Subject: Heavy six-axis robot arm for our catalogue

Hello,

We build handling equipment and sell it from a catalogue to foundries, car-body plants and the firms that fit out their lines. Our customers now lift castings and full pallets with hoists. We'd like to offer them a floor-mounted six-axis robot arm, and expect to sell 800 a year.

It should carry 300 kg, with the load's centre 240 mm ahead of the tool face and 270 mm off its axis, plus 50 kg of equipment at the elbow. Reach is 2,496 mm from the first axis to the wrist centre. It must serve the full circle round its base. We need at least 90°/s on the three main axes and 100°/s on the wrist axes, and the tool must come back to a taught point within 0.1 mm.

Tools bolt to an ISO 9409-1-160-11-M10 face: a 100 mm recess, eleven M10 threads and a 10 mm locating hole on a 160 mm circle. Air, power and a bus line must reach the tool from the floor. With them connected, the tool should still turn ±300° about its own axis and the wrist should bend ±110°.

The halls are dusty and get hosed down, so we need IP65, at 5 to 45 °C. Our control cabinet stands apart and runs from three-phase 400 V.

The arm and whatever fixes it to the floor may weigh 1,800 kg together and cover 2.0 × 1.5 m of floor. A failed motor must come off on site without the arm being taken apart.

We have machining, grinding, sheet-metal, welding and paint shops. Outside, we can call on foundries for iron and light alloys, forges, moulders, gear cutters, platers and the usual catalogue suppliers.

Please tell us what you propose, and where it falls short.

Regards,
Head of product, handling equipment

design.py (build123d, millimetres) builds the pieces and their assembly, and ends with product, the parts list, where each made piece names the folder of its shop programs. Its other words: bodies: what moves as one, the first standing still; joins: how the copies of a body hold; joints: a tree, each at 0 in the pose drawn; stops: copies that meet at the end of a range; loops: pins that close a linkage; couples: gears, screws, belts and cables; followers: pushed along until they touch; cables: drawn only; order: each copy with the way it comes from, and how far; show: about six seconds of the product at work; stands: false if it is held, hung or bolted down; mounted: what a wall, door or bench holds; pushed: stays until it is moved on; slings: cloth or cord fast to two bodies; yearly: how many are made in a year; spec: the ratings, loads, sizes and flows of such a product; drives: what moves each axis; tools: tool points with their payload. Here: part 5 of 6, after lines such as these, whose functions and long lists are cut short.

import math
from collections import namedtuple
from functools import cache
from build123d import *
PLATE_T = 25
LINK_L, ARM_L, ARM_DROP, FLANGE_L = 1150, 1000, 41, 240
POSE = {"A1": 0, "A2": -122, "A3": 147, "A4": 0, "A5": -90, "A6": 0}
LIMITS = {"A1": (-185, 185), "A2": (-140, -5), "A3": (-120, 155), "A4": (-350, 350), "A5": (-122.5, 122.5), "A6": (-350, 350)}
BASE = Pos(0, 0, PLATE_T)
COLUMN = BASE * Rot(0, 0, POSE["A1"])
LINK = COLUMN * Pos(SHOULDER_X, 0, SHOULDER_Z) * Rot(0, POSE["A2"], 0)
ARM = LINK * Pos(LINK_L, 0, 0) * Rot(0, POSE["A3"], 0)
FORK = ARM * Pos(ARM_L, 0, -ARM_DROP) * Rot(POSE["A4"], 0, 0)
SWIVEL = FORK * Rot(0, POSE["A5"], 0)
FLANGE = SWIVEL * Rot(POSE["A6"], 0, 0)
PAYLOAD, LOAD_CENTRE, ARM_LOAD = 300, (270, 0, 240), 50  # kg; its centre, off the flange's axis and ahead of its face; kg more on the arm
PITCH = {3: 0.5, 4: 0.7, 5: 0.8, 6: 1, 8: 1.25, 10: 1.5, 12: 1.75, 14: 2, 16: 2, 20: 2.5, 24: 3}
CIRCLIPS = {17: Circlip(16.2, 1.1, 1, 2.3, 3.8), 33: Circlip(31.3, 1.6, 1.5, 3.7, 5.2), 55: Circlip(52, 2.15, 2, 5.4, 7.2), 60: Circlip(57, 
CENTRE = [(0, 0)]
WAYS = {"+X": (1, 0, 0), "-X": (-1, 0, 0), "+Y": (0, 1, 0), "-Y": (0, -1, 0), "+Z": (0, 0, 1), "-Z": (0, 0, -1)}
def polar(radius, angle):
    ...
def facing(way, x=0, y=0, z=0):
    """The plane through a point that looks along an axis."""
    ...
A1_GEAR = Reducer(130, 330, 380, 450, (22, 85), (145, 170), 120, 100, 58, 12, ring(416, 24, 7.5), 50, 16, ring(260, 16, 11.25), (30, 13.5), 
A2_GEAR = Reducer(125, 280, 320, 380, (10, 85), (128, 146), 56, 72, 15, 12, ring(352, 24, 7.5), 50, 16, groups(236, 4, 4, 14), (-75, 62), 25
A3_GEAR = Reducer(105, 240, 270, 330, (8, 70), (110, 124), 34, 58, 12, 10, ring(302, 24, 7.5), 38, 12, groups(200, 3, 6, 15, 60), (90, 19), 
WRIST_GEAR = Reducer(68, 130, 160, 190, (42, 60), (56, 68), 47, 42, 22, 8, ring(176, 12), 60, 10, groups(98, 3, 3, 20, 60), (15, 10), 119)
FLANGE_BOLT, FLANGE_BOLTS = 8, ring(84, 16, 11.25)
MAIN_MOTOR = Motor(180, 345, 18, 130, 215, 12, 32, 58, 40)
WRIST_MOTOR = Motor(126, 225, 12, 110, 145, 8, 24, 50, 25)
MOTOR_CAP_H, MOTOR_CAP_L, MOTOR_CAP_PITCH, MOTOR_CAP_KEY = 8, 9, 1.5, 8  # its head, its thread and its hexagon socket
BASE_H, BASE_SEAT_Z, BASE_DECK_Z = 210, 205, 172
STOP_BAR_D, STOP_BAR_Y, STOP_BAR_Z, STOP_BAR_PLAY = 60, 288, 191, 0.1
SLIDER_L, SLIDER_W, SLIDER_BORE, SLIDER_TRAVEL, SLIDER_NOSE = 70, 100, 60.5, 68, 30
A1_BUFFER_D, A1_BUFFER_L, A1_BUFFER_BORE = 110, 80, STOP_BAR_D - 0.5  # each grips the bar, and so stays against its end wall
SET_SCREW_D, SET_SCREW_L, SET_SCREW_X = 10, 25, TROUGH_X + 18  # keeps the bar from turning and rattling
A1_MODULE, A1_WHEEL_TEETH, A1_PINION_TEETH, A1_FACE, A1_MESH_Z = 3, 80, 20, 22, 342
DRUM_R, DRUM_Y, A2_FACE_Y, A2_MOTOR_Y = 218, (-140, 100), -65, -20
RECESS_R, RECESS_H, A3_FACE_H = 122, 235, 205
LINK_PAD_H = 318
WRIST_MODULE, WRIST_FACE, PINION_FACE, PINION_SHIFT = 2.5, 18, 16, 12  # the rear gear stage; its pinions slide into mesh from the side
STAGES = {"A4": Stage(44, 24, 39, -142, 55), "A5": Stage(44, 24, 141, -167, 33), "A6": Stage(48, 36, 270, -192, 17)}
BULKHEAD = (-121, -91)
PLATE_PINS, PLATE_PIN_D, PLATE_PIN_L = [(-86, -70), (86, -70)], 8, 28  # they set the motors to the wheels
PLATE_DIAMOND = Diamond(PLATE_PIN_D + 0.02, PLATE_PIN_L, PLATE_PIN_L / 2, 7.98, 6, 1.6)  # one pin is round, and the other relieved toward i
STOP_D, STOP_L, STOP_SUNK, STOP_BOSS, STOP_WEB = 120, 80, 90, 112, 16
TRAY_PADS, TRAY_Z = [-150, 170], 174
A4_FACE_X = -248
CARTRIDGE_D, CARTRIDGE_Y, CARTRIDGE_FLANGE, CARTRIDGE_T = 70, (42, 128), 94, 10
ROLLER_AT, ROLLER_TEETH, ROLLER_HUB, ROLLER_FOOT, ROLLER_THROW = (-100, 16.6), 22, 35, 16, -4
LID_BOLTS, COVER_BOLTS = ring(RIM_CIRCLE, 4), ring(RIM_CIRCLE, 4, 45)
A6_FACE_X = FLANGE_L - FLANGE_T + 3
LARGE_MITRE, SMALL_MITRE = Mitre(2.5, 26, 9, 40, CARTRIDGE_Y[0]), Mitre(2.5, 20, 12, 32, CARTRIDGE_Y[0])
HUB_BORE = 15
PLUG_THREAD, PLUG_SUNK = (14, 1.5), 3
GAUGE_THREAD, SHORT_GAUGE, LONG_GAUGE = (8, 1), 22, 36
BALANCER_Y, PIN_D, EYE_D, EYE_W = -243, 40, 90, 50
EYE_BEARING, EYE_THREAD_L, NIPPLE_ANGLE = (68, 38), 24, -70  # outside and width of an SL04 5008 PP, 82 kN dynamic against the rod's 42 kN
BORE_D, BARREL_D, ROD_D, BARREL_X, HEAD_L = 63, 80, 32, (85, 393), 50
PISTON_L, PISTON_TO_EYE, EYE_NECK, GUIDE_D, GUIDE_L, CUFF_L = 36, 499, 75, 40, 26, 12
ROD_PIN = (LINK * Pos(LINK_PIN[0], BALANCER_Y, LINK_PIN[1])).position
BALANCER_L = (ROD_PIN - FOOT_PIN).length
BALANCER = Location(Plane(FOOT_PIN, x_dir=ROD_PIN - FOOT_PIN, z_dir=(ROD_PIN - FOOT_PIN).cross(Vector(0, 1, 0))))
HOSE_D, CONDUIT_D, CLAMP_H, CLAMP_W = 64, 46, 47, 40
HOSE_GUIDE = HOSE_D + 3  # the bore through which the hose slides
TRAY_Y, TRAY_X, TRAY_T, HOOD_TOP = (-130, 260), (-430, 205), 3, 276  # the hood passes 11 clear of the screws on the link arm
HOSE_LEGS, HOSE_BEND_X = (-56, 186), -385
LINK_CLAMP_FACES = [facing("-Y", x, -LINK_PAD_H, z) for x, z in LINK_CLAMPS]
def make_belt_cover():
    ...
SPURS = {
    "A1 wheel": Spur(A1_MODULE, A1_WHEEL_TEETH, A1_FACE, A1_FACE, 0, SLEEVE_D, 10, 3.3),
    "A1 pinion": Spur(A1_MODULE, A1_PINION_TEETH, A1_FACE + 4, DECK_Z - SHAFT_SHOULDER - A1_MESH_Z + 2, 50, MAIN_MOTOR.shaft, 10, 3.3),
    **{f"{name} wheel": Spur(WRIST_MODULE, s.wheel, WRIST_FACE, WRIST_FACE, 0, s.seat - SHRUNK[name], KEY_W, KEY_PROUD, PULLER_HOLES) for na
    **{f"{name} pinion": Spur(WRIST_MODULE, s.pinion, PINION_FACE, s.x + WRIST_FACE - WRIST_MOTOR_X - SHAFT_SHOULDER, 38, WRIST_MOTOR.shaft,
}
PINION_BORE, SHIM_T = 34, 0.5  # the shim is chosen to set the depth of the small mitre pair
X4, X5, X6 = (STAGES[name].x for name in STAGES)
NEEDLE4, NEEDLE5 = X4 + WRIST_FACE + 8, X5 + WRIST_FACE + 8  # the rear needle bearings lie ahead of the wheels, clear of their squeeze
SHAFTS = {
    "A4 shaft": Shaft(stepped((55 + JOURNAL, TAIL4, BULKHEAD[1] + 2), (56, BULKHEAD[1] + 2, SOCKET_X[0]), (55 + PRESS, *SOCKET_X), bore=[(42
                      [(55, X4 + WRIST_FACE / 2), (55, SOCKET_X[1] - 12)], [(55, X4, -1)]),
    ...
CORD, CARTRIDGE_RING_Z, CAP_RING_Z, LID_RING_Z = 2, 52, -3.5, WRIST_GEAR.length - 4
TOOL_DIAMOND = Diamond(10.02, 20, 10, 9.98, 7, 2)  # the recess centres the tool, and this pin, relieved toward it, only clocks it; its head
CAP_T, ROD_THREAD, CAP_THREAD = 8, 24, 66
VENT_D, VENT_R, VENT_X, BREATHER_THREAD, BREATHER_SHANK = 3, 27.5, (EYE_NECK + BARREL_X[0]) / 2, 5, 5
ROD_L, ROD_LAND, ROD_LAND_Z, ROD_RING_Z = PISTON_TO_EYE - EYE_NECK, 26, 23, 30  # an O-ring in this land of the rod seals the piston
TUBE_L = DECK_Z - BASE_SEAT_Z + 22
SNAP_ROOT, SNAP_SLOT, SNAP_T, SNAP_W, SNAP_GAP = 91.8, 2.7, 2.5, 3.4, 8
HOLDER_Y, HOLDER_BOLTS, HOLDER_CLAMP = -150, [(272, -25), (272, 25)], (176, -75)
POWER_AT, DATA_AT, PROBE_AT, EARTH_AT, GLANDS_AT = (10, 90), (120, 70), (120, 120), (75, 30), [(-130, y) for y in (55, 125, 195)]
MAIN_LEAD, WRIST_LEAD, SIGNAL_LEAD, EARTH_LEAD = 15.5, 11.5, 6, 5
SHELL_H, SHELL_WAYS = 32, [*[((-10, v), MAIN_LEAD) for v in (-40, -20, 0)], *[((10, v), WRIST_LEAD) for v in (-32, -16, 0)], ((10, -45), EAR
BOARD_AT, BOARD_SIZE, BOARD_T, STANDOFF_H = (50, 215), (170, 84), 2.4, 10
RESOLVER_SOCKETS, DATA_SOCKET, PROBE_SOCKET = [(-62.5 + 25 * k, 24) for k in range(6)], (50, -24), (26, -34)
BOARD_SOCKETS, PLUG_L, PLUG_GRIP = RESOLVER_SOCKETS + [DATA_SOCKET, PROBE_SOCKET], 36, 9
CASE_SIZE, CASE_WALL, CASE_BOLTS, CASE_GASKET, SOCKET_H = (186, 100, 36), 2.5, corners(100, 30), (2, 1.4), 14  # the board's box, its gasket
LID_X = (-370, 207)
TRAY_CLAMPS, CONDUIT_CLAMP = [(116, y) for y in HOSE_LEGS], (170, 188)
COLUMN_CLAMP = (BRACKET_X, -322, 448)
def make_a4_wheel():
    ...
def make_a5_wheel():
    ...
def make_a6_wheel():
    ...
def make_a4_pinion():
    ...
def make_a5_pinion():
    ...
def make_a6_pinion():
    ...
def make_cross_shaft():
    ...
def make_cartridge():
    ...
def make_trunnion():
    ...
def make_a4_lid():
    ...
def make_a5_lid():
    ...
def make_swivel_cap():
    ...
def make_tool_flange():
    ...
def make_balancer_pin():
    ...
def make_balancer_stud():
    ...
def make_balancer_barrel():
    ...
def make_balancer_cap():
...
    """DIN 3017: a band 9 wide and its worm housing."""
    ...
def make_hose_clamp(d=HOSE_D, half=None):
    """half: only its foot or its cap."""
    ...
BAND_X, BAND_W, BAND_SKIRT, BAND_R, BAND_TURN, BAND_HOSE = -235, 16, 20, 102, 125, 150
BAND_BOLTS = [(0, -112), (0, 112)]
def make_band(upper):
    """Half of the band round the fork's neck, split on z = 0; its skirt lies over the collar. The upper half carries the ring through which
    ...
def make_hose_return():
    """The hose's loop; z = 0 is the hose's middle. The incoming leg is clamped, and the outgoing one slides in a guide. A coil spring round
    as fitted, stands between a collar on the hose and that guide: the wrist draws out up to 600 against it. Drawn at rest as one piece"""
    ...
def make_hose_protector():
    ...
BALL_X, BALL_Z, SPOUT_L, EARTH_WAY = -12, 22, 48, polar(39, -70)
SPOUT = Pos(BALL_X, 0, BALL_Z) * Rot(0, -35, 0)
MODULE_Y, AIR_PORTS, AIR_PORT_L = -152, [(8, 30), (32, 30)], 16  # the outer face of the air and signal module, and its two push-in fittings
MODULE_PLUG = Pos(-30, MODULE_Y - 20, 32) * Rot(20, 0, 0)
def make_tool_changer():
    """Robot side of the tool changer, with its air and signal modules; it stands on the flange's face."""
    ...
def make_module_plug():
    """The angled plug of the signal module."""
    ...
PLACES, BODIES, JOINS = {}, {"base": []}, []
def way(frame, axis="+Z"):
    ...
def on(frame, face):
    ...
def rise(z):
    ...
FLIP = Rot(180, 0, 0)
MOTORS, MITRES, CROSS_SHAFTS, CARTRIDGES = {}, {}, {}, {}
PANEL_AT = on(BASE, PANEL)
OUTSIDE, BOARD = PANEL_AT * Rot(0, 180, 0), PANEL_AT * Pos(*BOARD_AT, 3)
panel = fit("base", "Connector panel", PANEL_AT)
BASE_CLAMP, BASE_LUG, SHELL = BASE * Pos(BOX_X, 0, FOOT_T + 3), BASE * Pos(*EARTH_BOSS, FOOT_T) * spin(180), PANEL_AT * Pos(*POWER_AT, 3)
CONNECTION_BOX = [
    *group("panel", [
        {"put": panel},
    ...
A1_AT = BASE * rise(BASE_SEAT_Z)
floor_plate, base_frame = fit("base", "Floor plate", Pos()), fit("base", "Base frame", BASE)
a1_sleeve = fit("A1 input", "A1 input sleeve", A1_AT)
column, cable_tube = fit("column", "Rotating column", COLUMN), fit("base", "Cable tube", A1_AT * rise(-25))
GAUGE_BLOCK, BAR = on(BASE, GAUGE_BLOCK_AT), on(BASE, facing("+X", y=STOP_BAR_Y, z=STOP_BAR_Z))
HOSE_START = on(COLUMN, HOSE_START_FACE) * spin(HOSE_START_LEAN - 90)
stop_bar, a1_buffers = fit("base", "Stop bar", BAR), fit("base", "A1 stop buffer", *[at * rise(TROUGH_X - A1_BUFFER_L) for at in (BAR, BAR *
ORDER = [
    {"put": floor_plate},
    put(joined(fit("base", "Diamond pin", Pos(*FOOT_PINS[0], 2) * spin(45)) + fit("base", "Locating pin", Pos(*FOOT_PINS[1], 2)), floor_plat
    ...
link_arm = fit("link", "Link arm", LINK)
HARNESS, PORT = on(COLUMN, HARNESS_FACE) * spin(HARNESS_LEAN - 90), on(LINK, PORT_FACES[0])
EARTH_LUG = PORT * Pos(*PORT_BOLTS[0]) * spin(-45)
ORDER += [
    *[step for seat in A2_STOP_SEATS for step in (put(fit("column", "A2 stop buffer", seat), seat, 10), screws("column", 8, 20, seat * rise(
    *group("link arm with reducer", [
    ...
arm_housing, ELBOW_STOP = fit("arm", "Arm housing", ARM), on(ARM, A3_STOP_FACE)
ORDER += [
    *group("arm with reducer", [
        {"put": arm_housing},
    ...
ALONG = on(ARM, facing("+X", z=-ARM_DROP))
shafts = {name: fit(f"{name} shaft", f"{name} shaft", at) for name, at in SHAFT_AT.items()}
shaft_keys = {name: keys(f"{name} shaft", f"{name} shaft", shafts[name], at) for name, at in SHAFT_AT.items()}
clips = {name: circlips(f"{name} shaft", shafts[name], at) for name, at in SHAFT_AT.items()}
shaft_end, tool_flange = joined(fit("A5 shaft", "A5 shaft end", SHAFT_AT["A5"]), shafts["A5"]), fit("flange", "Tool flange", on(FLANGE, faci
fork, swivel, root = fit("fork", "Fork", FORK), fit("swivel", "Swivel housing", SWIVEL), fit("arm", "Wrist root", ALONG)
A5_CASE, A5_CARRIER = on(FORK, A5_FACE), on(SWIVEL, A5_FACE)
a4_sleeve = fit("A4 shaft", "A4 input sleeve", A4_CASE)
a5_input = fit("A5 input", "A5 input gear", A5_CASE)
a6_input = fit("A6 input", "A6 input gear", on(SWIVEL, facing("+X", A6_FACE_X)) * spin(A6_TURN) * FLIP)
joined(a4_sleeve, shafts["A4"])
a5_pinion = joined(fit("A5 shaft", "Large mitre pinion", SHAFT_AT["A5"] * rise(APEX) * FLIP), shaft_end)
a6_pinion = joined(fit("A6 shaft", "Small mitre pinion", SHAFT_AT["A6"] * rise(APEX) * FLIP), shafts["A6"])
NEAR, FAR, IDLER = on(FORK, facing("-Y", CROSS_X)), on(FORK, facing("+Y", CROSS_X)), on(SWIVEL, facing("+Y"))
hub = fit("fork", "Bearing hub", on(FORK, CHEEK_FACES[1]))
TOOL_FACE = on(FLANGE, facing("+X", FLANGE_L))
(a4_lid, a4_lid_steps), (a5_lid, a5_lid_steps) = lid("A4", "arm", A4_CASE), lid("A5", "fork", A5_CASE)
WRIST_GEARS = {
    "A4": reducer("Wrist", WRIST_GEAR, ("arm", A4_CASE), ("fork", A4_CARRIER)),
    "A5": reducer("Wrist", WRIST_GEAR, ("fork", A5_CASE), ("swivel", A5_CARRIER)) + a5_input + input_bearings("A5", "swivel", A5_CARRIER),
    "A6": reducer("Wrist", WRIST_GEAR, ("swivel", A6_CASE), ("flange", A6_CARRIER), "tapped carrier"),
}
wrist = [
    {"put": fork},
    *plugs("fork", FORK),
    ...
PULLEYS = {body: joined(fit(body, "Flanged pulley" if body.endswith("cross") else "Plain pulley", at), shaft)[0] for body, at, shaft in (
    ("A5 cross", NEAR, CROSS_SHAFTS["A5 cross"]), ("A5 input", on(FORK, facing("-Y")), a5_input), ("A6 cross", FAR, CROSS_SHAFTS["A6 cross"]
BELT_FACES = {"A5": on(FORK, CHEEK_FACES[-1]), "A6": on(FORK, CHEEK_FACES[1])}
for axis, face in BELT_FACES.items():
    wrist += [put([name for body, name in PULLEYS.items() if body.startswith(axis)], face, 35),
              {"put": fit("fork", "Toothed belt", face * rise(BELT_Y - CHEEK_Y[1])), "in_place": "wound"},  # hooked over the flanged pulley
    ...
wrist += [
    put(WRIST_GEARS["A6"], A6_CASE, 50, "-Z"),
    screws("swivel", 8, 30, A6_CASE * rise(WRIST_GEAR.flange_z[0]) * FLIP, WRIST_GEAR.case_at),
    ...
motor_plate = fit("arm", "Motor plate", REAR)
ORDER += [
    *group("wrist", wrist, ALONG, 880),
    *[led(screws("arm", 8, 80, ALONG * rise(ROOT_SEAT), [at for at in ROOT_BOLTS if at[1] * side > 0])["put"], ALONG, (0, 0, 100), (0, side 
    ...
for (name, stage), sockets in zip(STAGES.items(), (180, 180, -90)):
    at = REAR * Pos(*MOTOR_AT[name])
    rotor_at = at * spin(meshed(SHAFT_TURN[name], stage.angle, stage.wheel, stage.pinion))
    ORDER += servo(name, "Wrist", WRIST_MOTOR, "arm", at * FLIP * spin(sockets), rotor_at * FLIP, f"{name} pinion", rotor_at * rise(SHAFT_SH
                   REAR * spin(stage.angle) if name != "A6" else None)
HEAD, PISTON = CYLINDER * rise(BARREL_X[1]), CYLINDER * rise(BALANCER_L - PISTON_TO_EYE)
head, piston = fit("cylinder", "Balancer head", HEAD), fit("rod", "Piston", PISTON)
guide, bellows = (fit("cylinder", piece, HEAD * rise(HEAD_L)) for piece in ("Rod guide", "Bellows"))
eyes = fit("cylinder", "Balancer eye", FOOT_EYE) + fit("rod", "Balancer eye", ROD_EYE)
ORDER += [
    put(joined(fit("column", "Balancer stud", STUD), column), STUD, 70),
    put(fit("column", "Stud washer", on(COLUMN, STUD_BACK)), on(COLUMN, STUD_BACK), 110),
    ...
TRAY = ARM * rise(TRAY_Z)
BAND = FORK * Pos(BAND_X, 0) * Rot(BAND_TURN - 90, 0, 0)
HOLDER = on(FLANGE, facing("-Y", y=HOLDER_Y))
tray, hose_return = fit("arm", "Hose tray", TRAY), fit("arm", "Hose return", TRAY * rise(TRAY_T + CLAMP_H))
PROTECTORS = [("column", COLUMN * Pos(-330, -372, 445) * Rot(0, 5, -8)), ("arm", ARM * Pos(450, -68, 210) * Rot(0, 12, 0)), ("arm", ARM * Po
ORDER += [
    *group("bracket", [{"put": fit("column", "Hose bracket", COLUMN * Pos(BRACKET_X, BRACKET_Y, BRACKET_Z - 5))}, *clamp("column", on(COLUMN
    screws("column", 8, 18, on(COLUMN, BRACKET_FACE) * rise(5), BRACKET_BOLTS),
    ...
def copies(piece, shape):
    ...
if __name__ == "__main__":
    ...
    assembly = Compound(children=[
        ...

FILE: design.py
        *copies("Stop pad", make_solid_round((6, -8, 0), (20, 0, 6))),  # Stop pad
        *copies("Bearing 61903 2RS outer", make_bearing("61903 2RS", inner=False)),  # Bearing 61903 2RS outer
        *copies("Bearing 61903 2RS inner", make_bearing("61903 2RS", inner=True)),  # Bearing 61903 2RS inner
        *copies("Bearing 61814 outer", make_bearing("61814", inner=False)),  # Bearing 61814 outer
        *copies("Bearing 61814 inner", make_bearing("61814", inner=True)),  # Bearing 61814 inner
        *copies("Mitre shim", make_ring(HUB_BORE + 0.1, 21, 0, SHIM_T, 0.1)),  # Mitre shim
        *copies("Inner seal", make_seal("Inner")),  # Inner seal
        *copies("Needle bearing HK1712", make_needle_bearing("HK1712")),  # Needle bearing HK1712
        *copies("Bearing 6307 outer", make_bearing("6307", inner=False)),  # Bearing 6307 outer
        *copies("Bearing 6307 inner", make_bearing("6307", inner=True)),  # Bearing 6307 inner
        *copies("A4 lid", make_a4_lid()),  # A4 lid
        *copies("Snap ring", make_snap_ring()),  # Snap ring
        *copies("Lid ring", make_spigot_ring(2 * WRIST_GEAR.race[1], LID_RING_Z)),  # Lid ring
        *copies("A5 seal", make_seal("A5")),  # A5 seal
        *copies("Needle bearing HK3520", make_needle_bearing("HK3520")),  # Needle bearing HK3520
        *copies("Cartridge", make_cartridge()),  # Cartridge
        *copies("Cross shaft", make_cross_shaft()),  # Cross shaft
        *copies("Cartridge ring", make_spigot_ring(CARTRIDGE_D, CARTRIDGE_RING_Z)),  # Cartridge ring
        *copies("Cartridge seal", make_seal("Cartridge")),  # Cartridge seal
        *copies("Bearing 6203 outer", make_bearing("6203", inner=False)),  # Bearing 6203 outer
        *copies("Bearing 6203 inner", make_bearing("6203", inner=True)),  # Bearing 6203 inner
        *copies("Bearing 6203 2RS outer", make_bearing("6203 2RS", inner=False)),  # Bearing 6203 2RS outer
        *copies("Bearing 6203 2RS inner", make_bearing("6203 2RS", inner=True)),  # Bearing 6203 2RS inner
        *copies("Large mitre gear", make_mitre_gear(LARGE_MITRE)),  # Large mitre gear
        *copies("Small mitre gear", make_mitre_gear(SMALL_MITRE)),  # Small mitre gear
        *copies("Swivel cap", make_swivel_cap()),  # Swivel cap
        *copies("A5 lid", make_a5_lid()),  # A5 lid
        *copies("Pulley seal", make_seal("Pulley")),  # Pulley seal
        *copies("Trunnion", make_trunnion()),  # Trunnion
        *copies("Bearing 6014 2RS outer", make_bearing("6014 2RS", inner=False)),  # Bearing 6014 2RS outer
        *copies("Bearing 6014 2RS inner", make_bearing("6014 2RS", inner=True)),  # Bearing 6014 2RS inner
        *copies("Flanged pulley", make_pulley(True)),  # Flanged pulley
        *copies("Plain pulley", make_pulley(False)),  # Plain pulley
        *copies("Toothed belt", make_belt()),  # Toothed belt
        *copies("Tension roller hub", make_roller_hub()),  # Tension roller hub
        *copies("Tension roller", make_roller()),  # Tension roller
        *copies("Belt cover", make_belt_cover()),  # Belt cover
        *copies("Tool flange", make_tool_flange()),  # Tool flange
        *copies("Motor plate", make_motor_plate()),  # Motor plate
        *copies("A4 seal", make_seal("A4")),  # A4 seal
        *copies("Bearing 6011 outer", make_bearing("6011", inner=False)),  # Bearing 6011 outer
        *copies("Bearing 6011 inner", make_bearing("6011", inner=True)),  # Bearing 6011 inner
        *copies("A4 wheel", make_a4_wheel()),  # A4 wheel
        *copies("A5 wheel", make_a5_wheel()),  # A5 wheel
        *copies("A6 wheel", make_a6_wheel()),  # A6 wheel
        *copies("Support washer", make_ring(55.1, 68, 0, BULKHEAD[0] - X4 - WRIST_FACE)),  # Support washer
        *copies("Plate pin", make_solid_round((PLATE_PIN_D + 0.02, 0, PLATE_PIN_L))),  # Plate pin
        *copies("Plate diamond pin", make_diamond_pin(PLATE_DIAMOND)),  # Plate diamond pin
        *copies("Wrist motor rotor", make_motor_rotor(WRIST_MOTOR)),  # Wrist motor rotor
        *copies("Wrist motor housing", make_motor_housing(WRIST_MOTOR)),  # Wrist motor housing
        *copies("Wrist motor cap", make_motor_cap(WRIST_MOTOR)),  # Wrist motor cap
        *copies("Wrist motor stator", make_motor_stator(WRIST_MOTOR)),  # Wrist motor stator
        *copies("Wrist motor brake", make_motor_brake(WRIST_MOTOR)),  # Wrist motor brake
        *copies("Wrist motor resolver", make_motor_resolver(WRIST_MOTOR)),  # Wrist motor resolver
        *copies("Wrist motor ring", make_spigot_ring(*motor_ring(WRIST_MOTOR))),  # Wrist motor ring
        *copies("Wrist motor bearing", make_motor_bearing(WRIST_MOTOR)),  # Wrist motor bearing
        *copies("A4 pinion", make_a4_pinion()),  # A4 pinion
        *copies("A5 pinion", make_a5_pinion()),  # A5 pinion
        *copies("A6 pinion", make_a6_pinion()),  # A6 pinion
        *copies("Balancer head", make_balancer_head()),  # Balancer head
        *copies("Piston", make_piston()),  # Piston
        *copies("Rod guide", make_rod_guide()),  # Rod guide
        *copies("Bellows", make_bellows()),  # Bellows
        *copies("Balancer eye", make_balancer_eye()),  # Balancer eye
        *copies("Balancer barrel", make_balancer_barrel()),  # Balancer barrel
        *copies("Rod seal", make_seal("Rod")),  # Rod seal
        *copies("Piston seal", make_seal("Piston")),  # Piston seal
        *copies("Balancer rod", make_balancer_rod()),  # Balancer rod
        *copies("Rod ring", make_spigot_ring(ROD_LAND, ROD_RING_Z)),  # Rod ring
        *copies("Balancer cap", make_balancer_cap()),  # Balancer cap
        *copies("Breather", make_breather()),  # Breather
        *copies("Bellows clip", make_hose_clip(GUIDE_D + 8)),  # Bellows clip
        *copies("Bellows rod clip", make_hose_clip(ROD_D + 4)),  # Bellows rod clip
        *copies("Eye bearing", make_eye_bearing()),  # Eye bearing
        *copies("Grease nipple", make_grease_nipple_nipple()),  # Grease nipple
        *copies("Pressure gauge", make_gauge()),  # Pressure gauge
        *copies("Balancer pin", make_balancer_pin()),  # Balancer pin
        *copies("Pin keeper", make_pin_keeper()),  # Pin keeper
        *copies("Balancer stud", make_balancer_stud()),  # Balancer stud
        *copies("Stud keeper", make_stud_keeper()),  # Stud keeper
        *copies("Stud washer", make_ring(17, 45, 0, 6)),  # Stud washer
        *copies("Accumulator", make_accumulator()),  # Accumulator
        *copies("Filling valve", make_hexagon(19, 8, PLUG_THREAD[0], 10, nose=(16, 14))),  # Filling valve
        *copies("Hose tray", make_hose_tray()),  # Hose tray
        *copies("Hose return", make_hose_return()),  # Hose return
        *copies("Hose bracket", make_hose_bracket()),  # Hose bracket
        *copies("Hose clamp foot", make_hose_clamp(half=Keep.BOTTOM)),  # Hose clamp foot
        *copies("Hose clamp cap", make_hose_clamp(half=Keep.TOP)),  # Hose clamp cap
        *copies("Hose guide foot", make_hose_clamp(HOSE_GUIDE, Keep.BOTTOM)),  # Hose guide foot
        *copies("Hose guide cap", make_hose_clamp(HOSE_GUIDE, Keep.TOP)),  # Hose guide cap
        *copies("Hose hood", make_hose_hood()),  # Hose hood
        *copies("Neck band ring", make_band(True)),  # Neck band ring
        *copies("Neck band", make_band(False)),  # Neck band
        *copies("Tool pin", make_diamond_pin(TOOL_DIAMOND)),  # Tool pin
        *copies("Tool changer", make_tool_changer()),  # Tool changer
        *copies("Tool changer plug", make_module_plug()),  # Tool changer plug
        *copies("Hose holder", make_hose_holder()),  # Hose holder
        *copies("Hose protector", make_hose_protector()),  # Hose protector
        *copies("Screw M3x6", make_screw(3, 6)),  # Screw M3x6
        *copies("Screw M4x8", make_screw(4, 8)),  # Screw M4x8
        *copies("Screw M4x16", make_screw(4, 16)),  # Screw M4x16
        *copies("Screw M5x8", make_screw(5, 8)),  # Screw M5x8
        *copies("Screw M5x16", make_screw(5, 16)),  # Screw M5x16
        *copies("Screw M6x8", make_screw(6, 8)),  # Screw M6x8
        *copies("Screw M6x10", make_screw(6, 10)),  # Screw M6x10
        *copies("Screw M6x12", make_screw(6, 12)),  # Screw M6x12
        *copies("Screw M6x14", make_screw(6, 14)),  # Screw M6x14
        *copies("Screw M6x20", make_screw(6, 20)),  # Screw M6x20
        *copies("Screw M6x40", make_screw(6, 40)),  # Screw M6x40
        *copies("Screw M6x60", make_screw(6, 60)),  # Screw M6x60
        *copies("Screw M6x65", make_screw(6, 65)),  # Screw M6x65
        *copies("Screw M8x14", make_screw(8, 14)),  # Screw M8x14
        *copies("Screw M8x16", make_screw(8, 16)),  # Screw M8x16
        *copies("Screw M8x18", make_screw(8, 18)),  # Screw M8x18
        *copies("Screw M8x20", make_screw(8, 20)),  # Screw M8x20
        *copies("Screw M8x22", make_screw(8, 22)),  # Screw M8x22
        *copies("Screw M8x25", make_screw(8, 25)),  # Screw M8x25
        *copies("Screw M8x30", make_screw(8, 30)),  # Screw M8x30
        *copies("Screw M8x40", make_screw(8, 40)),  # Screw M8x40

        *copies("Screw M8x80", make_screw(8, 80)),  # Screw M8x80
        *copies("Screw M10x35", make_screw(10, 35)),  # Screw M10x35
        *copies("Screw M10x50", make_screw(10, 50)),  # Screw M10x50
        *copies("Screw M10x70", make_screw(10, 70)),  # Screw M10x70
        *copies("Screw M12x25", make_screw(12, 25)),  # Screw M12x25
        *copies("Screw M12x30", make_screw(12, 30)),  # Screw M12x30
        *copies("Screw M12x35", make_screw(12, 35)),  # Screw M12x35
        *copies("Screw M12x50", make_screw(12, 50)),  # Screw M12x50
        *copies("Screw M12x55", make_screw(12, 55)),  # Screw M12x55
        *copies("Screw M16x40", make_screw(16, 40)),  # Screw M16x40
        *copies("Screw M16x55", make_screw(16, 55)),  # Screw M16x55
        *copies("Screw M16x70", make_screw(16, 70)),  # Screw M16x70
    ])

# ---------------------------------------------------------------- The product
ORANGE, BLACK, STEEL, MOTOR_BLACK = "#e8701f paint", "#26272a paint", "steel", "#17181a paint"
IRON, MILD, ALLOY, CASE_STEEL = "ductile iron", "mild steel S235", "alloy steel 42CrMo4", "case-hardening steel 16MnCr5"
# The foundry solution treats the arm housing and the belt covers and ages them to T6, before they are milled
MADE = {
    "Floor plate": ("structural steel S355", "#3f62ad paint"), "Base frame": (IRON, BLACK), "Rotating column": (IRON, ORANGE), "Link arm": (IRON, ORANGE), "Arm housing": ("aluminium A356", ORANGE),
    "Wrist root": (IRON, ORANGE), "Fork": (IRON, ORANGE), "Swivel housing": (IRON, ORANGE), "Belt cover": ("aluminium A356", ORANGE),
    "Motor plate": ("aluminium 6061-T6", ORANGE), "Swivel cap": ("aluminium 6061-T6", ORANGE), "Port cover": (MILD, ORANGE), "Bearing hub": ("aluminium 6061-T6", "aluminium"),
    "A4 lid": ("aluminium 6061-T6", "aluminium"), "A5 lid": ("aluminium 6061-T6", "aluminium"), "Hood block": (MILD, BLACK),
    "Cable tube": (MILD, STEEL), "Cartridge": ("steel C45", STEEL), "Trunnion": ("steel C45", STEEL), "Tool flange": (ALLOY, STEEL),
    **{name: (CASE_STEEL, STEEL) for name in SPURS}, **{name: ({"A5 shaft": CASE_STEEL, "A6 shaft": "hardened shaft steel"}.get(name, "steel C45"), STEEL) for name in SHAFTS},
    "Balancer pin": (ALLOY, "blackened steel"), "Balancer barrel": ("structural steel S355", BLACK), "Balancer head": ("structural steel S355", BLACK),
    "Balancer cap": ("structural steel S355", BLACK), "Balancer eye": ("structural steel S355", BLACK), "Balancer rod": (ALLOY, "chrome"), "Piston": (IRON, STEEL), "Rod guide": ("phosphor bronze", "bronze"),
    "Connector panel": ("steel DC01", BLACK), "Box hood": ("steel DC01", BLACK), "Hose tray": ("steel DC01", BLACK), "Hose hood": ("aluminium 5052-H32", BLACK),
    "Hose bracket": (MILD, BLACK), "Hose holder": ("aluminium 6061-T6", "aluminium"), "Resolver board": ("FR4", "green plastic"),
    "Balancer stud": (ALLOY, "blackened steel"), "Pin keeper": (MILD, BLACK), "Stud keeper": (MILD, BLACK), "Stop slider": ("structural steel S355", BLACK), "Gauge block": (MILD, BLACK),
    "Stop bar": (ALLOY, "blackened steel"), "Stop pin": (ALLOY, "blackened steel"),
}


def bought(name, grams, finish=STEEL, material="steel", threads=(), **more):
    return {"bought": name, "grams": grams, "finish": finish, "material": material, **({"threads": list(threads)} if threads else {}), **more}


def rubber(name, grams, material="rubber NBR"):
    return bought(name, grams, "black rubber", material)


def seal_grams(bore, d, width):
    return round((d * d - bore * bore) * width / 1400, 1)


def thread(d, z0, z1, at=CENTRE, male=False, pitch=None):
    return [{"male": male, "d": d, "pitch": pitch or PITCH[d], "from": [*p, z0], "to": [*p, z1]} for p in at]


def reducer_pieces(size, gear, name, grams):
    case, carrier, crank, disc, race = grams
    rim = thread(6, gear.length, gear.length - 12, LID_BOLTS + COVER_BOLTS) if gear is WRIST_GEAR else ()
    face = () if gear is WRIST_GEAR else thread(gear.bolt, 0, 1.6 * gear.bolt + 2, gear.at)
    return {f"{size} reducer case": bought(name, case, ORANGE, threads=rim), f"{size} reducer carrier": bought(name, carrier, threads=face),
            f"{size} reducer crank": bought(name, crank), f"{size} reducer disc": bought(name, disc), f"{size} reducer bearing": bought(name, race),
            f"{size} reducer seal": rubber(name, gear.carrier ** 2 // 1300), f"{size} reducer case ring": rubber(name, 2 if gear is WRIST_GEAR else gear.body // 40), f"{size} reducer face ring": rubber(name, gear.carrier // 50)}


def motor_pieces(size, motor, name, grams):
    looks = dict(housing=(MOTOR_BLACK, "aluminium"), stator=("copper", "steel"), rotor=(STEEL, "steel"), brake=("blackened steel", "steel"), resolver=("brass", "steel"), bearing=(STEEL, "steel"), ring=("black rubber", "rubber NBR"))
    sockets = [one for (x, y, z), d in zip(motor_sockets(motor), MOTOR_PLUGS) for one in thread(d, z, z + MOTOR_PLUG_GRIP, [(x, y)], True, 1)]
    rear = thread(motor.cap, motor.length, motor_levels(motor)[3], pitch=MOTOR_CAP_PITCH)
    return {f"{size} motor {part}": bought(name, g, *look, sockets + rear if part == "housing" else ()) for (part, look), g in zip(looks.items(), grams)}


REDUCER_NAME = {size: f"{kind} cycloidal reducer with main bearings and seals, size {gear.flange}, ratio {gear.ratio}, {rated} N m rated, {peak} N m peak" for size, kind, gear, rated, peak in (
    ("A1", "hollow", A1_GEAR, 5000, 12500), ("A2", "two-stage", A2_GEAR, 7000, 17500), ("A3", "two-stage", A3_GEAR, 5600, 12000), ("Wrist", "compact", WRIST_GEAR, 1700, 3400))}
BEARING_GRAMS = {"6203": 64, "6203 2RS": 66, "61903 2RS": 18, "61814": 140, "6011": 380, "6307": 460, "6014 2RS": 600}
BEARING_PLAY = {"6203": " C3", "6203 2RS": " C3", "61814": " C4", "6011": " C3", "6307": " C4", "6014 2RS": " C4"}  # classes of clearance, of which the fits take a part
BOX_NAME, CLAMP_NAME = "die-cast box 186 x 100 x 36, IP65, with foam gasket and eight coded M12 sockets on pigtails", "hinged conduit clamp for {} mm corrugated hose, with steel sleeves in its foot"
CHANGER_NAME = "tool changer, robot side, ISO 9409-1-160, with air and signal modules"
# The wrist reducers are built to the maker's order, as the slim wrist has no room for a stock size of this rating; the notches, pin holes and inputs of all six are to its drawings
SCREW_FINISH = {"Screw M12x50": ORANGE}  # those in the link arm's recess are painted with it; all cap screws are of class 12.9
BOUGHT = {
    **reducer_pieces("A1", A1_GEAR, REDUCER_NAME["A1"], (41000, 36000, 2100, 6800, 2300)),
    **reducer_pieces("A2", A2_GEAR, REDUCER_NAME["A2"], (24000, 24000, 1900, 4800, 1400)),
    **reducer_pieces("A3", A3_GEAR, REDUCER_NAME["A3"], (15500, 15500, 1000, 2800, 800)),
    **reducer_pieces("Wrist", WRIST_GEAR, REDUCER_NAME["Wrist"], (3900, 2600, 190, 520, 260)),
    "Wrist reducer tapped carrier": bought(REDUCER_NAME["Wrist"], 2700, threads=thread(FLANGE_BOLT, 0, 14.8, FLANGE_BOLTS)),
    "A1 input sleeve": bought(REDUCER_NAME["A1"], 3000), "A2 input gear": bought(REDUCER_NAME["A2"], 1000), "A2 reducer lid": bought(REDUCER_NAME["A2"], 2200), "A3 input gear": bought(REDUCER_NAME["A3"], 880),
    "A4 input sleeve": bought(REDUCER_NAME["Wrist"], 485), "A5 input gear": bought(REDUCER_NAME["Wrist"], 390), "A6 input gear": bought(REDUCER_NAME["Wrist"], 245),
    "A1 input bearing": bought(REDUCER_NAME["A1"], 290), "A5 input bearing": bought(REDUCER_NAME["Wrist"], 78),  # 61819 and 6005
    **motor_pieces("Main", MAIN_MOTOR, "AC servo motor 180 square, 400 V 7 kW, 32 N m rated at 2100 rpm, 80 N m peak, 4500 rpm at most, with 24 V brake for 60 N m, resolver (120 ohm, ratio 0.5) and shaft seal", (7000, 10000, 6800, 2400, 400, 280, 1)),
    **motor_pieces("Wrist", WRIST_MOTOR, "AC servo motor 126 square, 400 V 3.5 kW, 12 N m rated at 2800 rpm, 30 N m peak, 4700 rpm at most, with 24 V brake, resolver (120 ohm, ratio 0.5) and shaft seal", (2900, 3900, 2550, 600, 200, 180, 1)),
    **{f"{size} motor cap": bought(f"screw cap M{motor.cap} x {MOTOR_CAP_PITCH} with hexagon socket and seal, IP67", grams, MOTOR_BLACK, "aluminium", thread(motor.cap, 0, -MOTOR_CAP_L, male=True, pitch=MOTOR_CAP_PITCH))
       for size, motor, grams in (("Main", MAIN_MOTOR, 63), ("Wrist", WRIST_MOTOR, 27))},
    **{f"Bearing {size} {part}": bought(f"ball bearing {size}{BEARING_PLAY.get(size, '')}, {b} x {d} x {w}", round(BEARING_GRAMS[size] * share)) for size, (b, d, w) in BEARINGS.items() for part, share in (("outer", 0.7), ("inner", 0.3))},
    **{f"Needle bearing {size}": bought(f"needle bearing {size}{' 2RS' * (size == 'HK3520')}, {b} x {d} x {w}", grams) for (size, (b, d, w)), grams in zip(NEEDLES.items(), (12, 44))},
    "Eye bearing": bought("sealed full-complement cylindrical roller bearing SL04 5008 PP, 40 x 68 x 38", 560),
    "Grease nipple": bought("grease nipple M6, DIN 71412 A, straight", 3.1, "zinc steel", threads=thread(6, 0, -5.5, male=True)),
    **{f"Circlip {d}": bought(f"shaft circlip DIN 471 {d} x {clip.thickness}, groove {clip.root} x {clip.slot}", grams, "blackened steel", "spring steel") for (d, clip), grams in zip(CIRCLIPS.items(), (0.8, 3.7, 11.4, 12.9))},
    "Snap ring": bought(f"bore circlip without lugs (snap ring) SB 90 x {SNAP_T}, groove {SNAP_ROOT} x {SNAP_SLOT}", 18, "blackened steel", "spring steel"),
    "Spring pin": bought("slotted spring pin ISO 8752 10 x 24, heavy duty, 35 kN in single shear", 9, "blackened steel", "spring steel"),
    "Mitre shim": bought("shim ring DIN 988 15 x 21, 0.1 to 1 thick as chosen", 0.7), "Support washer": bought("support ring DIN 988 55 x 68 x 3", 29), "Stud washer": bought("hardened washer DIN 6340 17 x 45 x 6", 64),
    **{f"{name} seal": rubber(f"{name.lower()} U-cup {b} x {d} x {w}, polyurethane, 400 bar", seal_grams(b, d, w), "rubber PU") if name in ("Rod", "Piston") else rubber(f"rotary shaft seal {b} x {d} x {w}, NBR", seal_grams(b, d, w)) for name, (b, d, w) in SEALS.items()},
    "Cartridge ring": rubber("O-ring 66 x 2, NBR", 1), "Lid ring": rubber("O-ring 132 x 2, NBR", 2), "Rod ring": rubber("O-ring 22 x 2, NBR 90", 0.3),
    "Large mitre gear": bought("hardened mitre gear, module 2.5, 26 teeth, 9 face, bore 15", 200), "Large mitre pinion": bought("hardened mitre gear, module 2.5, 26 teeth, 9 face, bore 34", 270),
    "Small mitre gear": bought("hardened mitre gear, module 2.5, 20 teeth, 12 face, bore 15, long hub", 165), "Small mitre pinion": bought("hardened mitre gear, module 2.5, 20 teeth, 12 face, bore 15", 128),
    "Flanged pulley": bought("timing pulley HTD 8M, 28 teeth, 20 mm belt, two flanges, with taper bush 1108, bore 16", 600), "Plain pulley": bought("timing pulley HTD 8M, 28 teeth, 20 mm belt, with taper bush 1108, bore 16", 540),
    **{f"Tension roller{part}": bought("toothed tension roller HTD 8M, 22 teeth, 20 mm belt, on two sealed bearings and an eccentric hub, throw 4, for an M6 screw", grams) for part, grams in ((" hub", 200), ("", 175))},
    "Toothed belt": bought("high-power timing belt HTD 8M, 20 wide, endless, 560 long, 70 teeth, 1400 N working pull", 65, "black rubber", "rubber", flexible=True),
    "Earth lug": bought("crimped ring lug for M6, tinned copper", 2.5, "nickel", "copper"),
    "Key": bought("parallel key DIN 6885 A 5 x 5 x 16", 3),
    "Locating pin": {"bought": "ISO2338 20x60"}, "Plate pin": {"bought": "ISO2338 8x28"}, "Gauge pin": {"bought": "ISO2338 6x28"}, "Diamond pin": bought("diamond locating pin 20 p6 x 60, head 20 d7 on lands of 3, hardened and ground", 105),
    "Plate diamond pin": bought("diamond locating pin 8 p6 x 28, head 8 f7 on lands of 1.6, hardened and ground", 8.7),
    "Set screw": {"bought": f"ISO4026 M{SET_SCREW_D}x{SET_SCREW_L}"}, "Nut M5": {"bought": "ISO4032 M5"}, "Washer M24": {"bought": "ISO7089 M24"}, "Foot bolt": {"bought": "ISO4017 M24x55"}, "Earth bolt": {"bought": "ISO4017 M8x16"}, "Nut M8": {"bought": "ISO4032 M8"},
    "Nut M4": {"bought": "ISO4032 M4"}, "Tool pin": bought("diamond locating pin 10 p6 x 20, head 10 f7 on lands of 2, hardened and ground", 9.6), "Clinch nut": bought("knurled self-clinching nut M5 for a 6.4 hole", 1.3, "zinc steel", threads=thread(5, -2.8, 3)),
    **{name: rubber(f"tubular polyurethane buffer {d} x {bore} x {length}, 95 Shore A", grams, "rubber PU") for name, d, bore, length, grams in (
        ("Stop buffer", STOP_D, STOP_BAR_D, STOP_L, 830), ("A1 stop buffer", A1_BUFFER_D, A1_BUFFER_BORE, A1_BUFFER_L, 650))},
    "A2 stop buffer": bought("polyurethane block buffer 100 x 50 x 60, 95 Shore A, on a 6 mm steel plate for two M8 screws", 570, "black rubber"),
    **{f"{size} gauge cartridge": bought(f"gauge cartridge M8 x 1 x {length} for a zeroing probe, sprung plunger with 5 of travel, with cap", length // 2, threads=thread(GAUGE_THREAD[0], 0, -length, male=True, pitch=GAUGE_THREAD[1]))
       for size, length in (("Short", SHORT_GAUGE), ("Long", LONG_GAUGE))},
    "Tube bush": bought("push-in edge bush for a 72 mm bore, rounded mouth", 18, "black plastic", "PA6"),
    "Conduit holder": bought("ball-joint holder for 46 mm corrugated conduit, two-hole flange", 140, "black plastic", "PA6"),
    "Back shell": bought("cable entry housing size 24 B, IP65, with gasket and seven split grommets", 160, "black plastic", "PA6"),
    "Signal plug": bought("moulded cable plug M12, coded, IP67", 18, "black plastic", "PA6", thread(12, 0, PLUG_GRIP, pitch=1)),
    **{f"{kind} plug": bought(f"keyed cable plug M{d}, {poles}, IP67, for a {cord} mm cable", grams, "nickel", "zinc", thread(d, 1 - MOTOR_PLUG_GRIP, 0, pitch=1)) for kind, d, poles, cord, grams in (
        ("Main power", MOTOR_PLUGS[0], "6 poles, 30 A 630 V", MAIN_LEAD, 80), ("Wrist power", MOTOR_PLUGS[0], "6 poles, 30 A 630 V", WRIST_LEAD, 95), ("Resolver", MOTOR_PLUGS[1], "12 poles", SIGNAL_LEAD, 60))},
    "Stop pad": bought("rubber stop pad 20 x 6 on a steel stud M6", 8, "black rubber", threads=thread(6, 0, -8, male=True)),
    "Accumulator": bought("diaphragm accumulator 1.4 l, 250 bar, nitrogen, port M18 x 1.5 with face seal", 4200, MOTOR_BLACK, threads=thread(18, 0, -12, male=True, pitch=1.5)),
    "Pressure gauge": bought("pressure gauge 63, 0 to 400 bar, back entry M12 x 1.5 with face seal", 200, "white paint", threads=thread(12, 0, -12, male=True, pitch=1.5)),
    "Oil plug": bought("taper screw plug DIN 906 M14 x 1.5, coated with sealant", 9, threads=thread(14, 0, -10, male=True, pitch=1.5)),
    "Filling valve": bought("filling and test coupling with check valve, M14 x 1.5 with face seal, with cap", 50, "yellow plastic", threads=thread(14, 0, -10, male=True, pitch=1.5)),
    "Breather": bought("breather filter M5, sintered bronze, 40 microns", 3.5, "bronze", "bronze", thread(BREATHER_THREAD, 0, -BREATHER_SHANK, male=True)),
    "Bellows": bought("vented rod bellows 32 x 54, 80 to 350 long", 70, "black rubber", "rubber CR", flexible=True),
    "Bellows clip": bought("worm-drive hose clip DIN 3017, 40 to 60, 9 wide", 20, "zinc steel"), "Bellows rod clip": bought("worm-drive hose clip DIN 3017, 25 to 40, 9 wide", 17, "zinc steel"),
    "Board box": bought(BOX_NAME, 330, "aluminium", "aluminium", thread(4, 0, 7, CASE_BOLTS) + thread(12, CASE_SIZE[2] + SOCKET_H, CASE_SIZE[2] + 3, BOARD_SOCKETS, True, 1)),
    "Board box gasket": bought(BOX_NAME, 2, "black rubber", "foam"),
    "Probe socket": bought("panel socket M12, 3 poles, with cap", 20, "nickel", "brass", thread(12, 0, -9, male=True, pitch=1)), "Probe socket nut": bought("lock nut M12 x 1", 4, "nickel", "brass", thread(12, 0, 4, pitch=1)),
    "Standoff": bought("hexagon standoff M3 x 10, male and female", 2, "brass", "brass", thread(3, 0, -4, male=True) + thread(3, STANDOFF_H, STANDOFF_H - 6)),
    "Motor connector": bought("heavy-duty connector size 24 B with plug, 6 motor modules 40 A 690 V and brake contacts", 900, "#8d96a8 paint", "aluminium"),
    "Data connector": bought("circular connector M23 with plug, 17 poles, panel thread M25", 160, "nickel", "brass", thread(25, 0, -12, male=True, pitch=1.5)),
    "Data connector nut": bought("lock nut M25 x 1.5", 12, "nickel", "brass", thread(25, 0, 5, pitch=1.5)),
    "Line inlet": bought("brass cable gland M32 x 1.5", 110, "nickel", "brass", thread(32, 0, -12, male=True, pitch=1.5)),
    "Line inlet nut": bought("lock nut M32 x 1.5", 18, "nickel", "brass", thread(32, 0, 5, pitch=1.5)),
    **{name: bought(CLAMP_NAME.format(d), grams, "black plastic", "PA6") for name, d, grams in (("Hose clamp", HOSE_D, 150), ("Hose clamp foot", HOSE_D, 100), ("Hose clamp cap", HOSE_D, 50), ("Conduit clamp", CONDUIT_D, 120))},
    **{f"Hose guide {part}": bought("hinged sliding guide for 64 mm corrugated hose, with a seat for the return spring", grams, "black plastic", "PA6") for part, grams in (("foot", 100), ("cap", 50))},
    "Hose return": bought("hose return loop, 64 mm corrugated hose with collar and return spring, 600 of travel", 3500, "#2c2c30 plastic", "PA12"),
    "Hose protector": bought("split protector ring for 64 mm corrugated hose", 60, "black plastic", "PA6"),
    "Neck band ring": bought("split hose holder for a 160 mm wrist neck", 610, BLACK, "aluminium"),
    "Neck band": bought("split hose holder for a 160 mm wrist neck", 360, BLACK, "aluminium", thread(8, 13, 1, BAND_BOLTS)),
    "Tool changer": bought(CHANGER_NAME, 7500, "aluminium", "aluminium",
                           [{"male": False, "d": 8, "pitch": PITCH[8], "from": [HOLDER_Y, z, x - FLANGE_L], "to": [HOLDER_Y + 16, z, x - FLANGE_L]} for x, z in HOLDER_BOLTS]),
    "Tool changer plug": bought(CHANGER_NAME, 60, "black plastic", "PA6"),
    **{name: {"bought": name.replace("Screw", "ISO4762"), "finish": SCREW_FINISH.get(name, "blackened steel")} for name in PLACES if name.startswith("Screw")},
}
MADE_THREADS = {
    "Balancer barrel": thread(CAP_THREAD, BARREL_X[0], BARREL_X[0] + 22, pitch=2), "Piston": thread(ROD_THREAD, 0, ROD_LAND_Z - 2, pitch=2),
    "Balancer cap": thread(CAP_THREAD, BARREL_X[0] + 4, BARREL_X[0] + 20, male=True, pitch=2) + thread(ROD_THREAD, EYE_NECK - EYE_THREAD_L, EYE_NECK - 4, male=True, pitch=2),
    "Balancer rod": thread(ROD_THREAD, 1, ROD_LAND_Z - 3, male=True, pitch=2) + thread(ROD_THREAD, ROD_L + 4, ROD_L + EYE_THREAD_L, male=True, pitch=2),
    "Balancer eye": [{"male": False, "d": ROD_THREAD, "pitch": 2, "from": [EYE_NECK, 0, EYE_W / 2], "to": [EYE_NECK - EYE_THREAD_L - 3, 0, EYE_W / 2]}],
}


def hinge(name, parent, child, frame, axis="+Z", **more):
    return {"name": name, "type": "hinge", "on": parent, "moves": child, "at": list(frame.position), "axis": way(frame, axis), **more}


def main_axis(name, parent, child, frame, axis):
    return hinge(name, parent, child, frame, axis, range=[limit - POSE[name] for limit in LIMITS[name]])


def follows(follower, driver, ratio, *between, **more):
    return {"follows": follower, "drive": driver, "ratio": ratio, "between": list(between), **more}


def course(stops):
    """Body, place and direction at each stop, which is (body, frame, point) or (body, frame, point, axis)."""
    points = [(frame * Pos(*at)).position for _, frame, at, *_ in stops]
    ahead = lambda k: ((points[k + 1] - points[k]).normalized() + (points[k] - points[k - 1]).normalized()).normalized()
    return [(body, points[k], Vector(way(frame, *axis)) if axis else ahead(k)) for k, (body, frame, _, *axis) in enumerate(stops)]


def bundled(stops, radius, angle):
    """The stops of one lead in the bundle that follows them; its angle counts from +y at the first."""
    lead, across = [], Vector(0, 1, 0)
    for body, point, ahead in course(stops):
        across = (across - ahead * across.dot(ahead)).normalized()
        lead.append((body, Plane(point, across, ahead).location, (*polar(radius, angle), 0), "+Z"))
    return lead


def cable(d, finish, stops):
    return {"d": d, "finish": finish, "through": [[body, [round(v, 1) for v in point], [round(v, 3) for v in ahead]] for body, point, ahead in course(stops)]}


def along(body, frame, *points):
    return [(body, frame, p[:3], *p[3:]) for p in points]


def clamped(body, frame, axis="+X"):
    """The way through a clamp that stands on this frame."""
    return along(body, frame, *[(side * WAYS[axis][0] * CLAMP_W / 2, 0, CLAMP_H, axis) for side in (-1, 1)])


THROUGH_A1 = (clamped("base", BASE_CLAMP) + along("base", BASE, (-290, 0, 98, "+X"), (-95, 0, 78, "+X"), (0, 0, 175, "+Z"))
              + along("column", COLUMN, (0, 0, TUBE_L + BASE_SEAT_Z - 19, "+Z")))
# The conduit's loop behind the link arm is 1150 long from clamp to holder, and A2 needs 930 of it at -5 degrees
TO_LINK = (along("column", COLUMN, (36, 9, 565, "+Z")) + clamped("column", HARNESS)
           + along("column", COLUMN, (105, 25, 745), (150, 85, 795), (260, 280, 815), (300, 335, 875), (320, 345, 960), (325, 305, 1040), (305, 230, 1090), (270, 150, 1095), (160, -10, 1020))
           + along("link", PORT * SPOUT, (0, 0, SPOUT_L, "-Z"), (0, 0, -SPOUT_L, "-Z")))
# Its loop at the elbow is 1200 long, and A3 needs 1160 of it at -30 degrees
TO_ARM = (along("link", LINK, (630, -245, 0, "+X"), (900, -258, 0, "+X"), (1035, -275, -10), (1110, -330, -70), (1115, -380, -165))
          + along("arm", ARM, (230, -380, 175), (335, -310, 180), (378, -130, 150), (378, 15, 130), (310, 135, 125))
          + clamped("arm", TRAY * Pos(*CONDUIT_CLAMP) * FLIP, "-X") + along("arm", ARM, (20, 200, 135, "-X")))
# Radius and angle of each motor's two leads in the bundle through A1, and in the conduit
IN_TUBE = {"A1": ((9.5, 240), (22, 270)), "A2": ((9.5, 0), (22, 330)), "A3": ((9.5, 120), (22, 90)), "A4": ((18, 300), (22, 30)), "A5": ((18, 180), (22, 150)), "A6": ((18, 60), (22, 210))}
IN_CONDUIT = {"A3": ((10.5, 0), (16.5, 42)), "A4": ((12.5, 80), (15, 130)), "A5": ((12.5, 180), (15, 230)), "A6": ((12.5, 280), (16.5, 318))}
MOTOR_WAYS = {
    "A1": along("column", COLUMN, (-25, 0, 465), (-140, 45, 485), (-170, 90, 525)),
    "A2": along("column", COLUMN, (30, 50, 530), (105, 120, 580), (215, 115, 675)),
    "A3": along("arm", ARM, (-110, 180, 97), (-132, 225, 30)),
    "A4": along("arm", ARM, (-120, 165, 140), (-205, 100, 135)),
    "A5": along("arm", ARM, (-130, 150, 145), (-200, 20, 143)),
    "A6": along("arm", ARM, (-130, 190, 60), (-190, 160, -90)),
}
PLUG_TOP = CASE_SIZE[2] + SOCKET_H - PLUG_GRIP + PLUG_L


def from_board(socket):
    """A lead's way out of its plug on the board's box."""
    return along("base", BOARD, (*socket, CASE_SIZE[2] + SOCKET_H, "+Z"), (*socket, PLUG_TOP, "+Z"))


def from_shell(k):
    """A lead's way from the motor connector, out through its grommet."""
    return along("base", SHELL, (*SHELL_WAYS[k][0], 11, "+Z"), (*SHELL_WAYS[k][0], SHELL_H, "+Z"))


def lead(k, axis, resolver):
    """A motor's power and brake lead from the motor connector, or its resolver lead from the board."""
    motor, (u, _) = MOTORS[axis], RESOLVER_SOCKETS[k]
    x, y, z = motor_sockets(motor["motor"])[resolver]
    start = from_board(RESOLVER_SOCKETS[k]) + along("base", BOARD, (0.9 * u - 5, -5, 108, "-Y"), (0.4 * u - 35, -85, 62, "-Y")) if resolver else from_shell(k)
    conduit = bundled(TO_LINK + TO_ARM, *IN_CONDUIT[axis][resolver]) if axis in IN_CONDUIT else []
    end = along(motor["body"], motor["face"], (x, y, z - 45, "+Z"), (x, y, z, "+Z"))
    return cable(SIGNAL_LEAD if resolver else SHELL_WAYS[k][1], "black rubber", start + bundled(THROUGH_A1, *IN_TUBE[axis][resolver]) + conduit + MOTOR_WAYS[axis] + end)


EARTH, HOSE = "#9dbb2f rubber", "#2c2c30 rubber"
FROM_STUD = along("base", PANEL_AT, (*EARTH_AT, 16, "+Z"))
OVER_LINK = LINK * Pos(0, -LINK_PAD_H - CLAMP_H, 0)
DRESS_LINK = (along("link", OVER_LINK, (-110, -15, 140), (0, -5, 30)) + clamped("link", on(LINK, LINK_CLAMP_FACES[0])) + along("link", OVER_LINK, (490, 0, 18))
              + clamped("link", on(LINK, LINK_CLAMP_FACES[1])) + along("link", OVER_LINK, (985, -25, -60), (1030, -70, -175)))
INLET_WAYS = [[(-467, -107, 84), (-451, -31, 71)], [(-461, -114, 138), (-448, -31, 105)], [(-440, -114, 193), (-465, -14, 90)]]
THROUGH_PROTECTOR = [(body, frame, (0, 0, 0), "+X") for body, frame in PROTECTORS]
HOSE_END = HOLDER * Pos(*HOLDER_CLAMP, 8 + CLAMP_H)
CABLES = [
    *[lead(k, axis, resolver) for k, axis in enumerate(MOTORS) for resolver in (0, 1)],
    cable(SIGNAL_LEAD, "grey rubber", from_board(DATA_SOCKET) + along("base", PANEL_AT, (DATA_AT[0], 150, 115), (DATA_AT[0], 85, 85), (*DATA_AT, 12, "-Z"))),
    cable(SIGNAL_LEAD, "grey rubber", from_board(PROBE_SOCKET) + along("base", PANEL_AT, (88, 152, 104), (108, 124, 70), (*PROBE_AT, 9, "-Z"))),
    *[cable(SIGNAL_LEAD, "grey rubber", along("base", BOARD, (*at, STANDOFF_H + BOARD_T + 5, "+Z"), (*at, CASE_SIZE[2] - CASE_WALL, "+Z"))) for at in BOARD_SOCKETS],  # the pigtails, without their slack
    cable(EARTH_LEAD, EARTH, from_shell(6) + along("base", PANEL_AT, (47, 39, 62), (*EARTH_AT, 35, "-Z"), (*EARTH_AT, 16, "-Z"))),
    cable(EARTH_LEAD, EARTH, FROM_STUD + along("base", BASE, (-470, 115, 48)) + along("base", BASE_LUG, (LUG_L, 0, 3.2, "-X"))),

    # This one leaves the conduit inside the link arm, by a branch piece that is not drawn
    cable(EARTH_LEAD, EARTH, FROM_STUD + along("base", BASE, (-462, 42, 72)) + bundled(THROUGH_A1, 27.5, 60) + bundled(TO_LINK[:-1], 3, 180)
          + along("link", PORT * SPOUT, (0, 0, -SPOUT_L - 15, "-Z")) + along("link", PORT, (46, -26, -105), (*EARTH_WAY, -25, "+Z"), (*EARTH_WAY, 4, "+Z"), (61, -22, 59), (78, 9, 23)) + along("link", EARTH_LUG, (LUG_L, 0, 3.2, "-X"))),
    cable(CONDUIT_D, "#1e1e21 rubber", TO_LINK + TO_ARM),
    # The dress hose's loop at the elbow is 1300 long, and A3 needs 1280 of it
    cable(HOSE_D, HOSE, clamped("column", HOSE_START) + along("column", COLUMN, (-85, 5, 705), (-205, 5, 750), (-375, 20, 675), (-530, -10, 565), (-580, -130, 500), (-510, -300, 475)) + THROUGH_PROTECTOR[:1]
          + clamped("column", on(COLUMN, facing("-Y", *COLUMN_CLAMP))) + along("column", COLUMN, (170, -380, 425)) + DRESS_LINK
          + along("arm", ARM, (310, -445, 160), (440, -380, 165), (505, -225, 120), (445, -40, 130), (350, 130, 195), (LID_X[1], HOSE_LEGS[1], TRAY_Z + TRAY_T + CLAMP_H, "-X"))),
    cable(HOSE_D, HOSE, along("arm", ARM, (LID_X[1], HOSE_LEGS[0], TRAY_Z + TRAY_T + CLAMP_H, "+X")) + THROUGH_PROTECTOR[1:] + clamped("fork", BAND * rise(BAND_HOSE - CLAMP_H))
          + along("fork", FORK, (-30, -182, 153)) + along("flange", HOSE_END, (0, 25, 0, "-Y"), (0, -40, 0, "-Y"))),
    *[cable(10, "#3f7fc4 plastic", along("flange", HOSE_END, (12 - 24 * k, -40, 10, "-Y")) + along("flange", TOOL_FACE, (-165, -215 - 14 * k, -48 - 10 * k), (-55 + 18 * k, -258 - 18 * k, -8), (x, MODULE_Y - AIR_PORT_L, z, "+Y")))
      for k, (x, z) in enumerate(AIR_PORTS)],
    cable(8, "black rubber", along("flange", HOSE_END, (0, -40, -14, "-Y")) + along("flange", TOOL_FACE, (-140, -178, -62), (-55, -160, -38)) + along("flange", TOOL_FACE * MODULE_PLUG, (0, 0, -16, "+Z"))),
    *[cable(12, finish, along("base", BASE, (-790, -150 + 35 * k, -PLATE_T + 7, "+X"), (-690, -140 + 10 * k, 25 + 45 * k)) + along("base", PANEL_AT, (*at, -34, "+Z"), (*at, 14, "+Z"))
            + along("base", BASE, *INLET_WAYS[k]) + bundled(THROUGH_A1, 23.5, 240 - 120 * k) + bundled(clamped("column", HOSE_START)[:1], 14, 240 - 120 * k))
      for k, (at, finish) in enumerate(zip(GLANDS_AT, ("#d9c4b8 rubber", "#303034 rubber", "grey rubber")))],
]

BALANCER_BAR = 250
WRIST_RATIO = {name: stage.wheel / stage.pinion for name, stage in STAGES.items()}
DRIVES = {"A1": (5000, 12000, 105), "A2": (6000, 14000, 101), "A3": (5600, 12000, 107), "A4": (1700, 3400, 122), "A5": (1700, 3400, 113), "A6": (1250, 3000, 175)}
product = {
    "name": "Six-axis heavy-duty industrial robot, 300 kg payload, 2496 mm reach",
    "yearly": 800,
    "pieces": {**{name: {"folder": name.lower().replace(" ", "_"), "material": material, "finish": finish, **({"threads": MADE_THREADS[name]} if name in MADE_THREADS else {})} for name, (material, finish) in MADE.items()}, **BOUGHT},
    "bodies": BODIES,
    "joins": JOINS,
    # A2, A3 and A5 meet buffers just beyond these ranges, and the trailing stop of A1 holds at 186 degrees either way
    # With the dress pack on, the 600 of the hose return cover all of A5, or A4 or A6 to 180 and 90 degrees either way, and less of each when they move together;
    # the ranges are those of the bare robot
    "joints": [
        main_axis("A1", "base", "column", A1_AT, "+Z"), main_axis("A2", "column", "link", LINK * Pos(0, A2_FACE_Y, 0), "+Y"), main_axis("A3", "link", "arm", ARM * Pos(0, -A3_FACE_H, 0), "+Y"),
        main_axis("A4", "arm", "fork", FORK * Pos(A4_FACE_X, 0), "+X"), main_axis("A5", "fork", "swivel", SWIVEL, "+Y"), main_axis("A6", "swivel", "flange", FLANGE * Pos(A6_FACE_X, 0), "+X"),
        *[hinge(f"{axis} rotor", motor["body"], f"{axis} rotor", motor["face"], "-Z" if axis in STAGES else "+Z") for axis, motor in MOTORS.items()],
        hinge("A1 input", "column", "A1 input", A1_AT),
        {"name": "slider", "type": "slide", "on": "base", "moves": "slider", "at": list(BAR.position), "axis": way(BAR), "range": [-SLIDER_TRAVEL, SLIDER_TRAVEL]},
        hinge("A4 shaft", "arm", "A4 shaft", ALONG * rise(BULKHEAD[0])), hinge("A5 shaft", "arm", "A5 shaft", ALONG * rise(NEEDLE4)), hinge("A6 shaft", "arm", "A6 shaft", ALONG * rise(NEEDLE5)),
        hinge("A5 cross", "fork", "A5 cross", NEAR), hinge("A5 input", "fork", "A5 input", A5_CASE), hinge("A6 cross", "fork", "A6 cross", FAR),
        hinge("A6 idler", "swivel", "A6 idler", IDLER), hinge("A6 input", "swivel", "A6 input", SWIVEL, "+X"),
        *[hinge(f"{axis} roller", "fork", f"{axis} roller", face * Pos(*ROLLER_AT)) for axis, face in BELT_FACES.items()],
        hinge("balancer swing", "column", "cylinder", BALANCER, "+Y"),
        {"name": "balancer stroke", "type": "slide", "on": "cylinder", "moves": "rod", "at": list(HEAD.position), "axis": way(HEAD),
         "range": [BARREL_X[0] + 20 + PISTON_TO_EYE - BALANCER_L, BARREL_X[1] + 8 - PISTON_L + PISTON_TO_EYE - BALANCER_L]},
    ],
    "followers": [{"joint": "slider", "between": ["Stop slider-1", column[0]], "pushed": True}],
    "stops": [{"joint": "slider", "at": side * SLIDER_TRAVEL, "between": ["Stop slider-1", buffer]} for side, buffer in zip((1, -1), a1_buffers)],
    "loops": [{"between": ["rod", "link"], "at": list(ROD_PIN), "axis": way(LINK, "+Y")}],
    "slings": [["Bellows-1", "cylinder", "rod"]],
    "couples": [
        follows("A1 input", "A1", -A1_GEAR.ratio, a1_sleeve[0], "A1 reducer crank-1", unit=True),
        follows("A1 rotor", "A1 input", -A1_WHEEL_TEETH / A1_PINION_TEETH, "A1 pinion-1", "A1 wheel-1"),
        follows("A2 rotor", "A2", -A2_GEAR.ratio, "A2 input gear-1", "A2 reducer lid-1", unit=True),
        follows("A3 rotor", "A3", -A3_GEAR.ratio, "A3 input gear-1", "A3 reducer crank-1", unit=True),
        follows("A4 shaft", "A4", WRIST_GEAR.ratio, a4_sleeve[0], WRIST_GEARS["A4"][2], unit=True),
        follows("A5 input", "A5", -WRIST_GEAR.ratio, a5_input[0], WRIST_GEARS["A5"][2], unit=True),
        follows("A6 input", "A6", WRIST_GEAR.ratio, a6_input[0], WRIST_GEARS["A6"][2], unit=True),
        {"follows": "A5 cross", "drive": "A5 input", "between": [PULLEYS["A5 cross"], PULLEYS["A5 input"]], "belt": "Toothed belt-1"},
        follows("A5 shaft", "A5 cross", 1, a5_pinion[0], MITRES["A5 cross"]),
        follows("A6 idler", "A6 input", -1, MITRES["A6 idler"], MITRES["A6 input"]),
        {"follows": "A6 cross", "drive": "A6 idler", "between": [PULLEYS["A6 cross"], PULLEYS["A6 idler"]], "belt": "Toothed belt-2"},
        *[{"follows": f"{axis} roller", "drive": f"{axis} cross", "between": [f"Tension roller-{k}", PULLEYS[f"{axis} cross"]], "belt": f"Toothed belt-{k}"} for k, axis in enumerate(BELT_FACES, 1)],
        follows("A6 shaft", "A6 cross", 1, a6_pinion[0], MITRES["A6 cross"]),
        *[follows(f"{name} rotor", f"{name} shaft", -ratio, f"{name} pinion-1", f"{name} wheel-1") for name, ratio in WRIST_RATIO.items()],
    ],
    # Motor and gearing give these ratings with 20 % lost in the reducer and 10 % more in the wrist's gears and belts; the peaks are for starting and braking, the speeds for travel
    "drives": [{"joint": axis, "by": [MOTORS[axis]["stator"], MOTORS[axis]["rotor"]], "rated": rated, "peak": peak, "speed": speed, "brake": True, **({"with": "A4"} if axis in ("A5", "A6") else {})} for axis, (rated, peak, speed) in DRIVES.items()],
    "tools": [{"on": "Tool flange-1", "at": list(TOOL_FACE.position), "payload_kg": PAYLOAD}],  # rated at LOAD_CENTRE and with the tool changer counted in; given at the flange
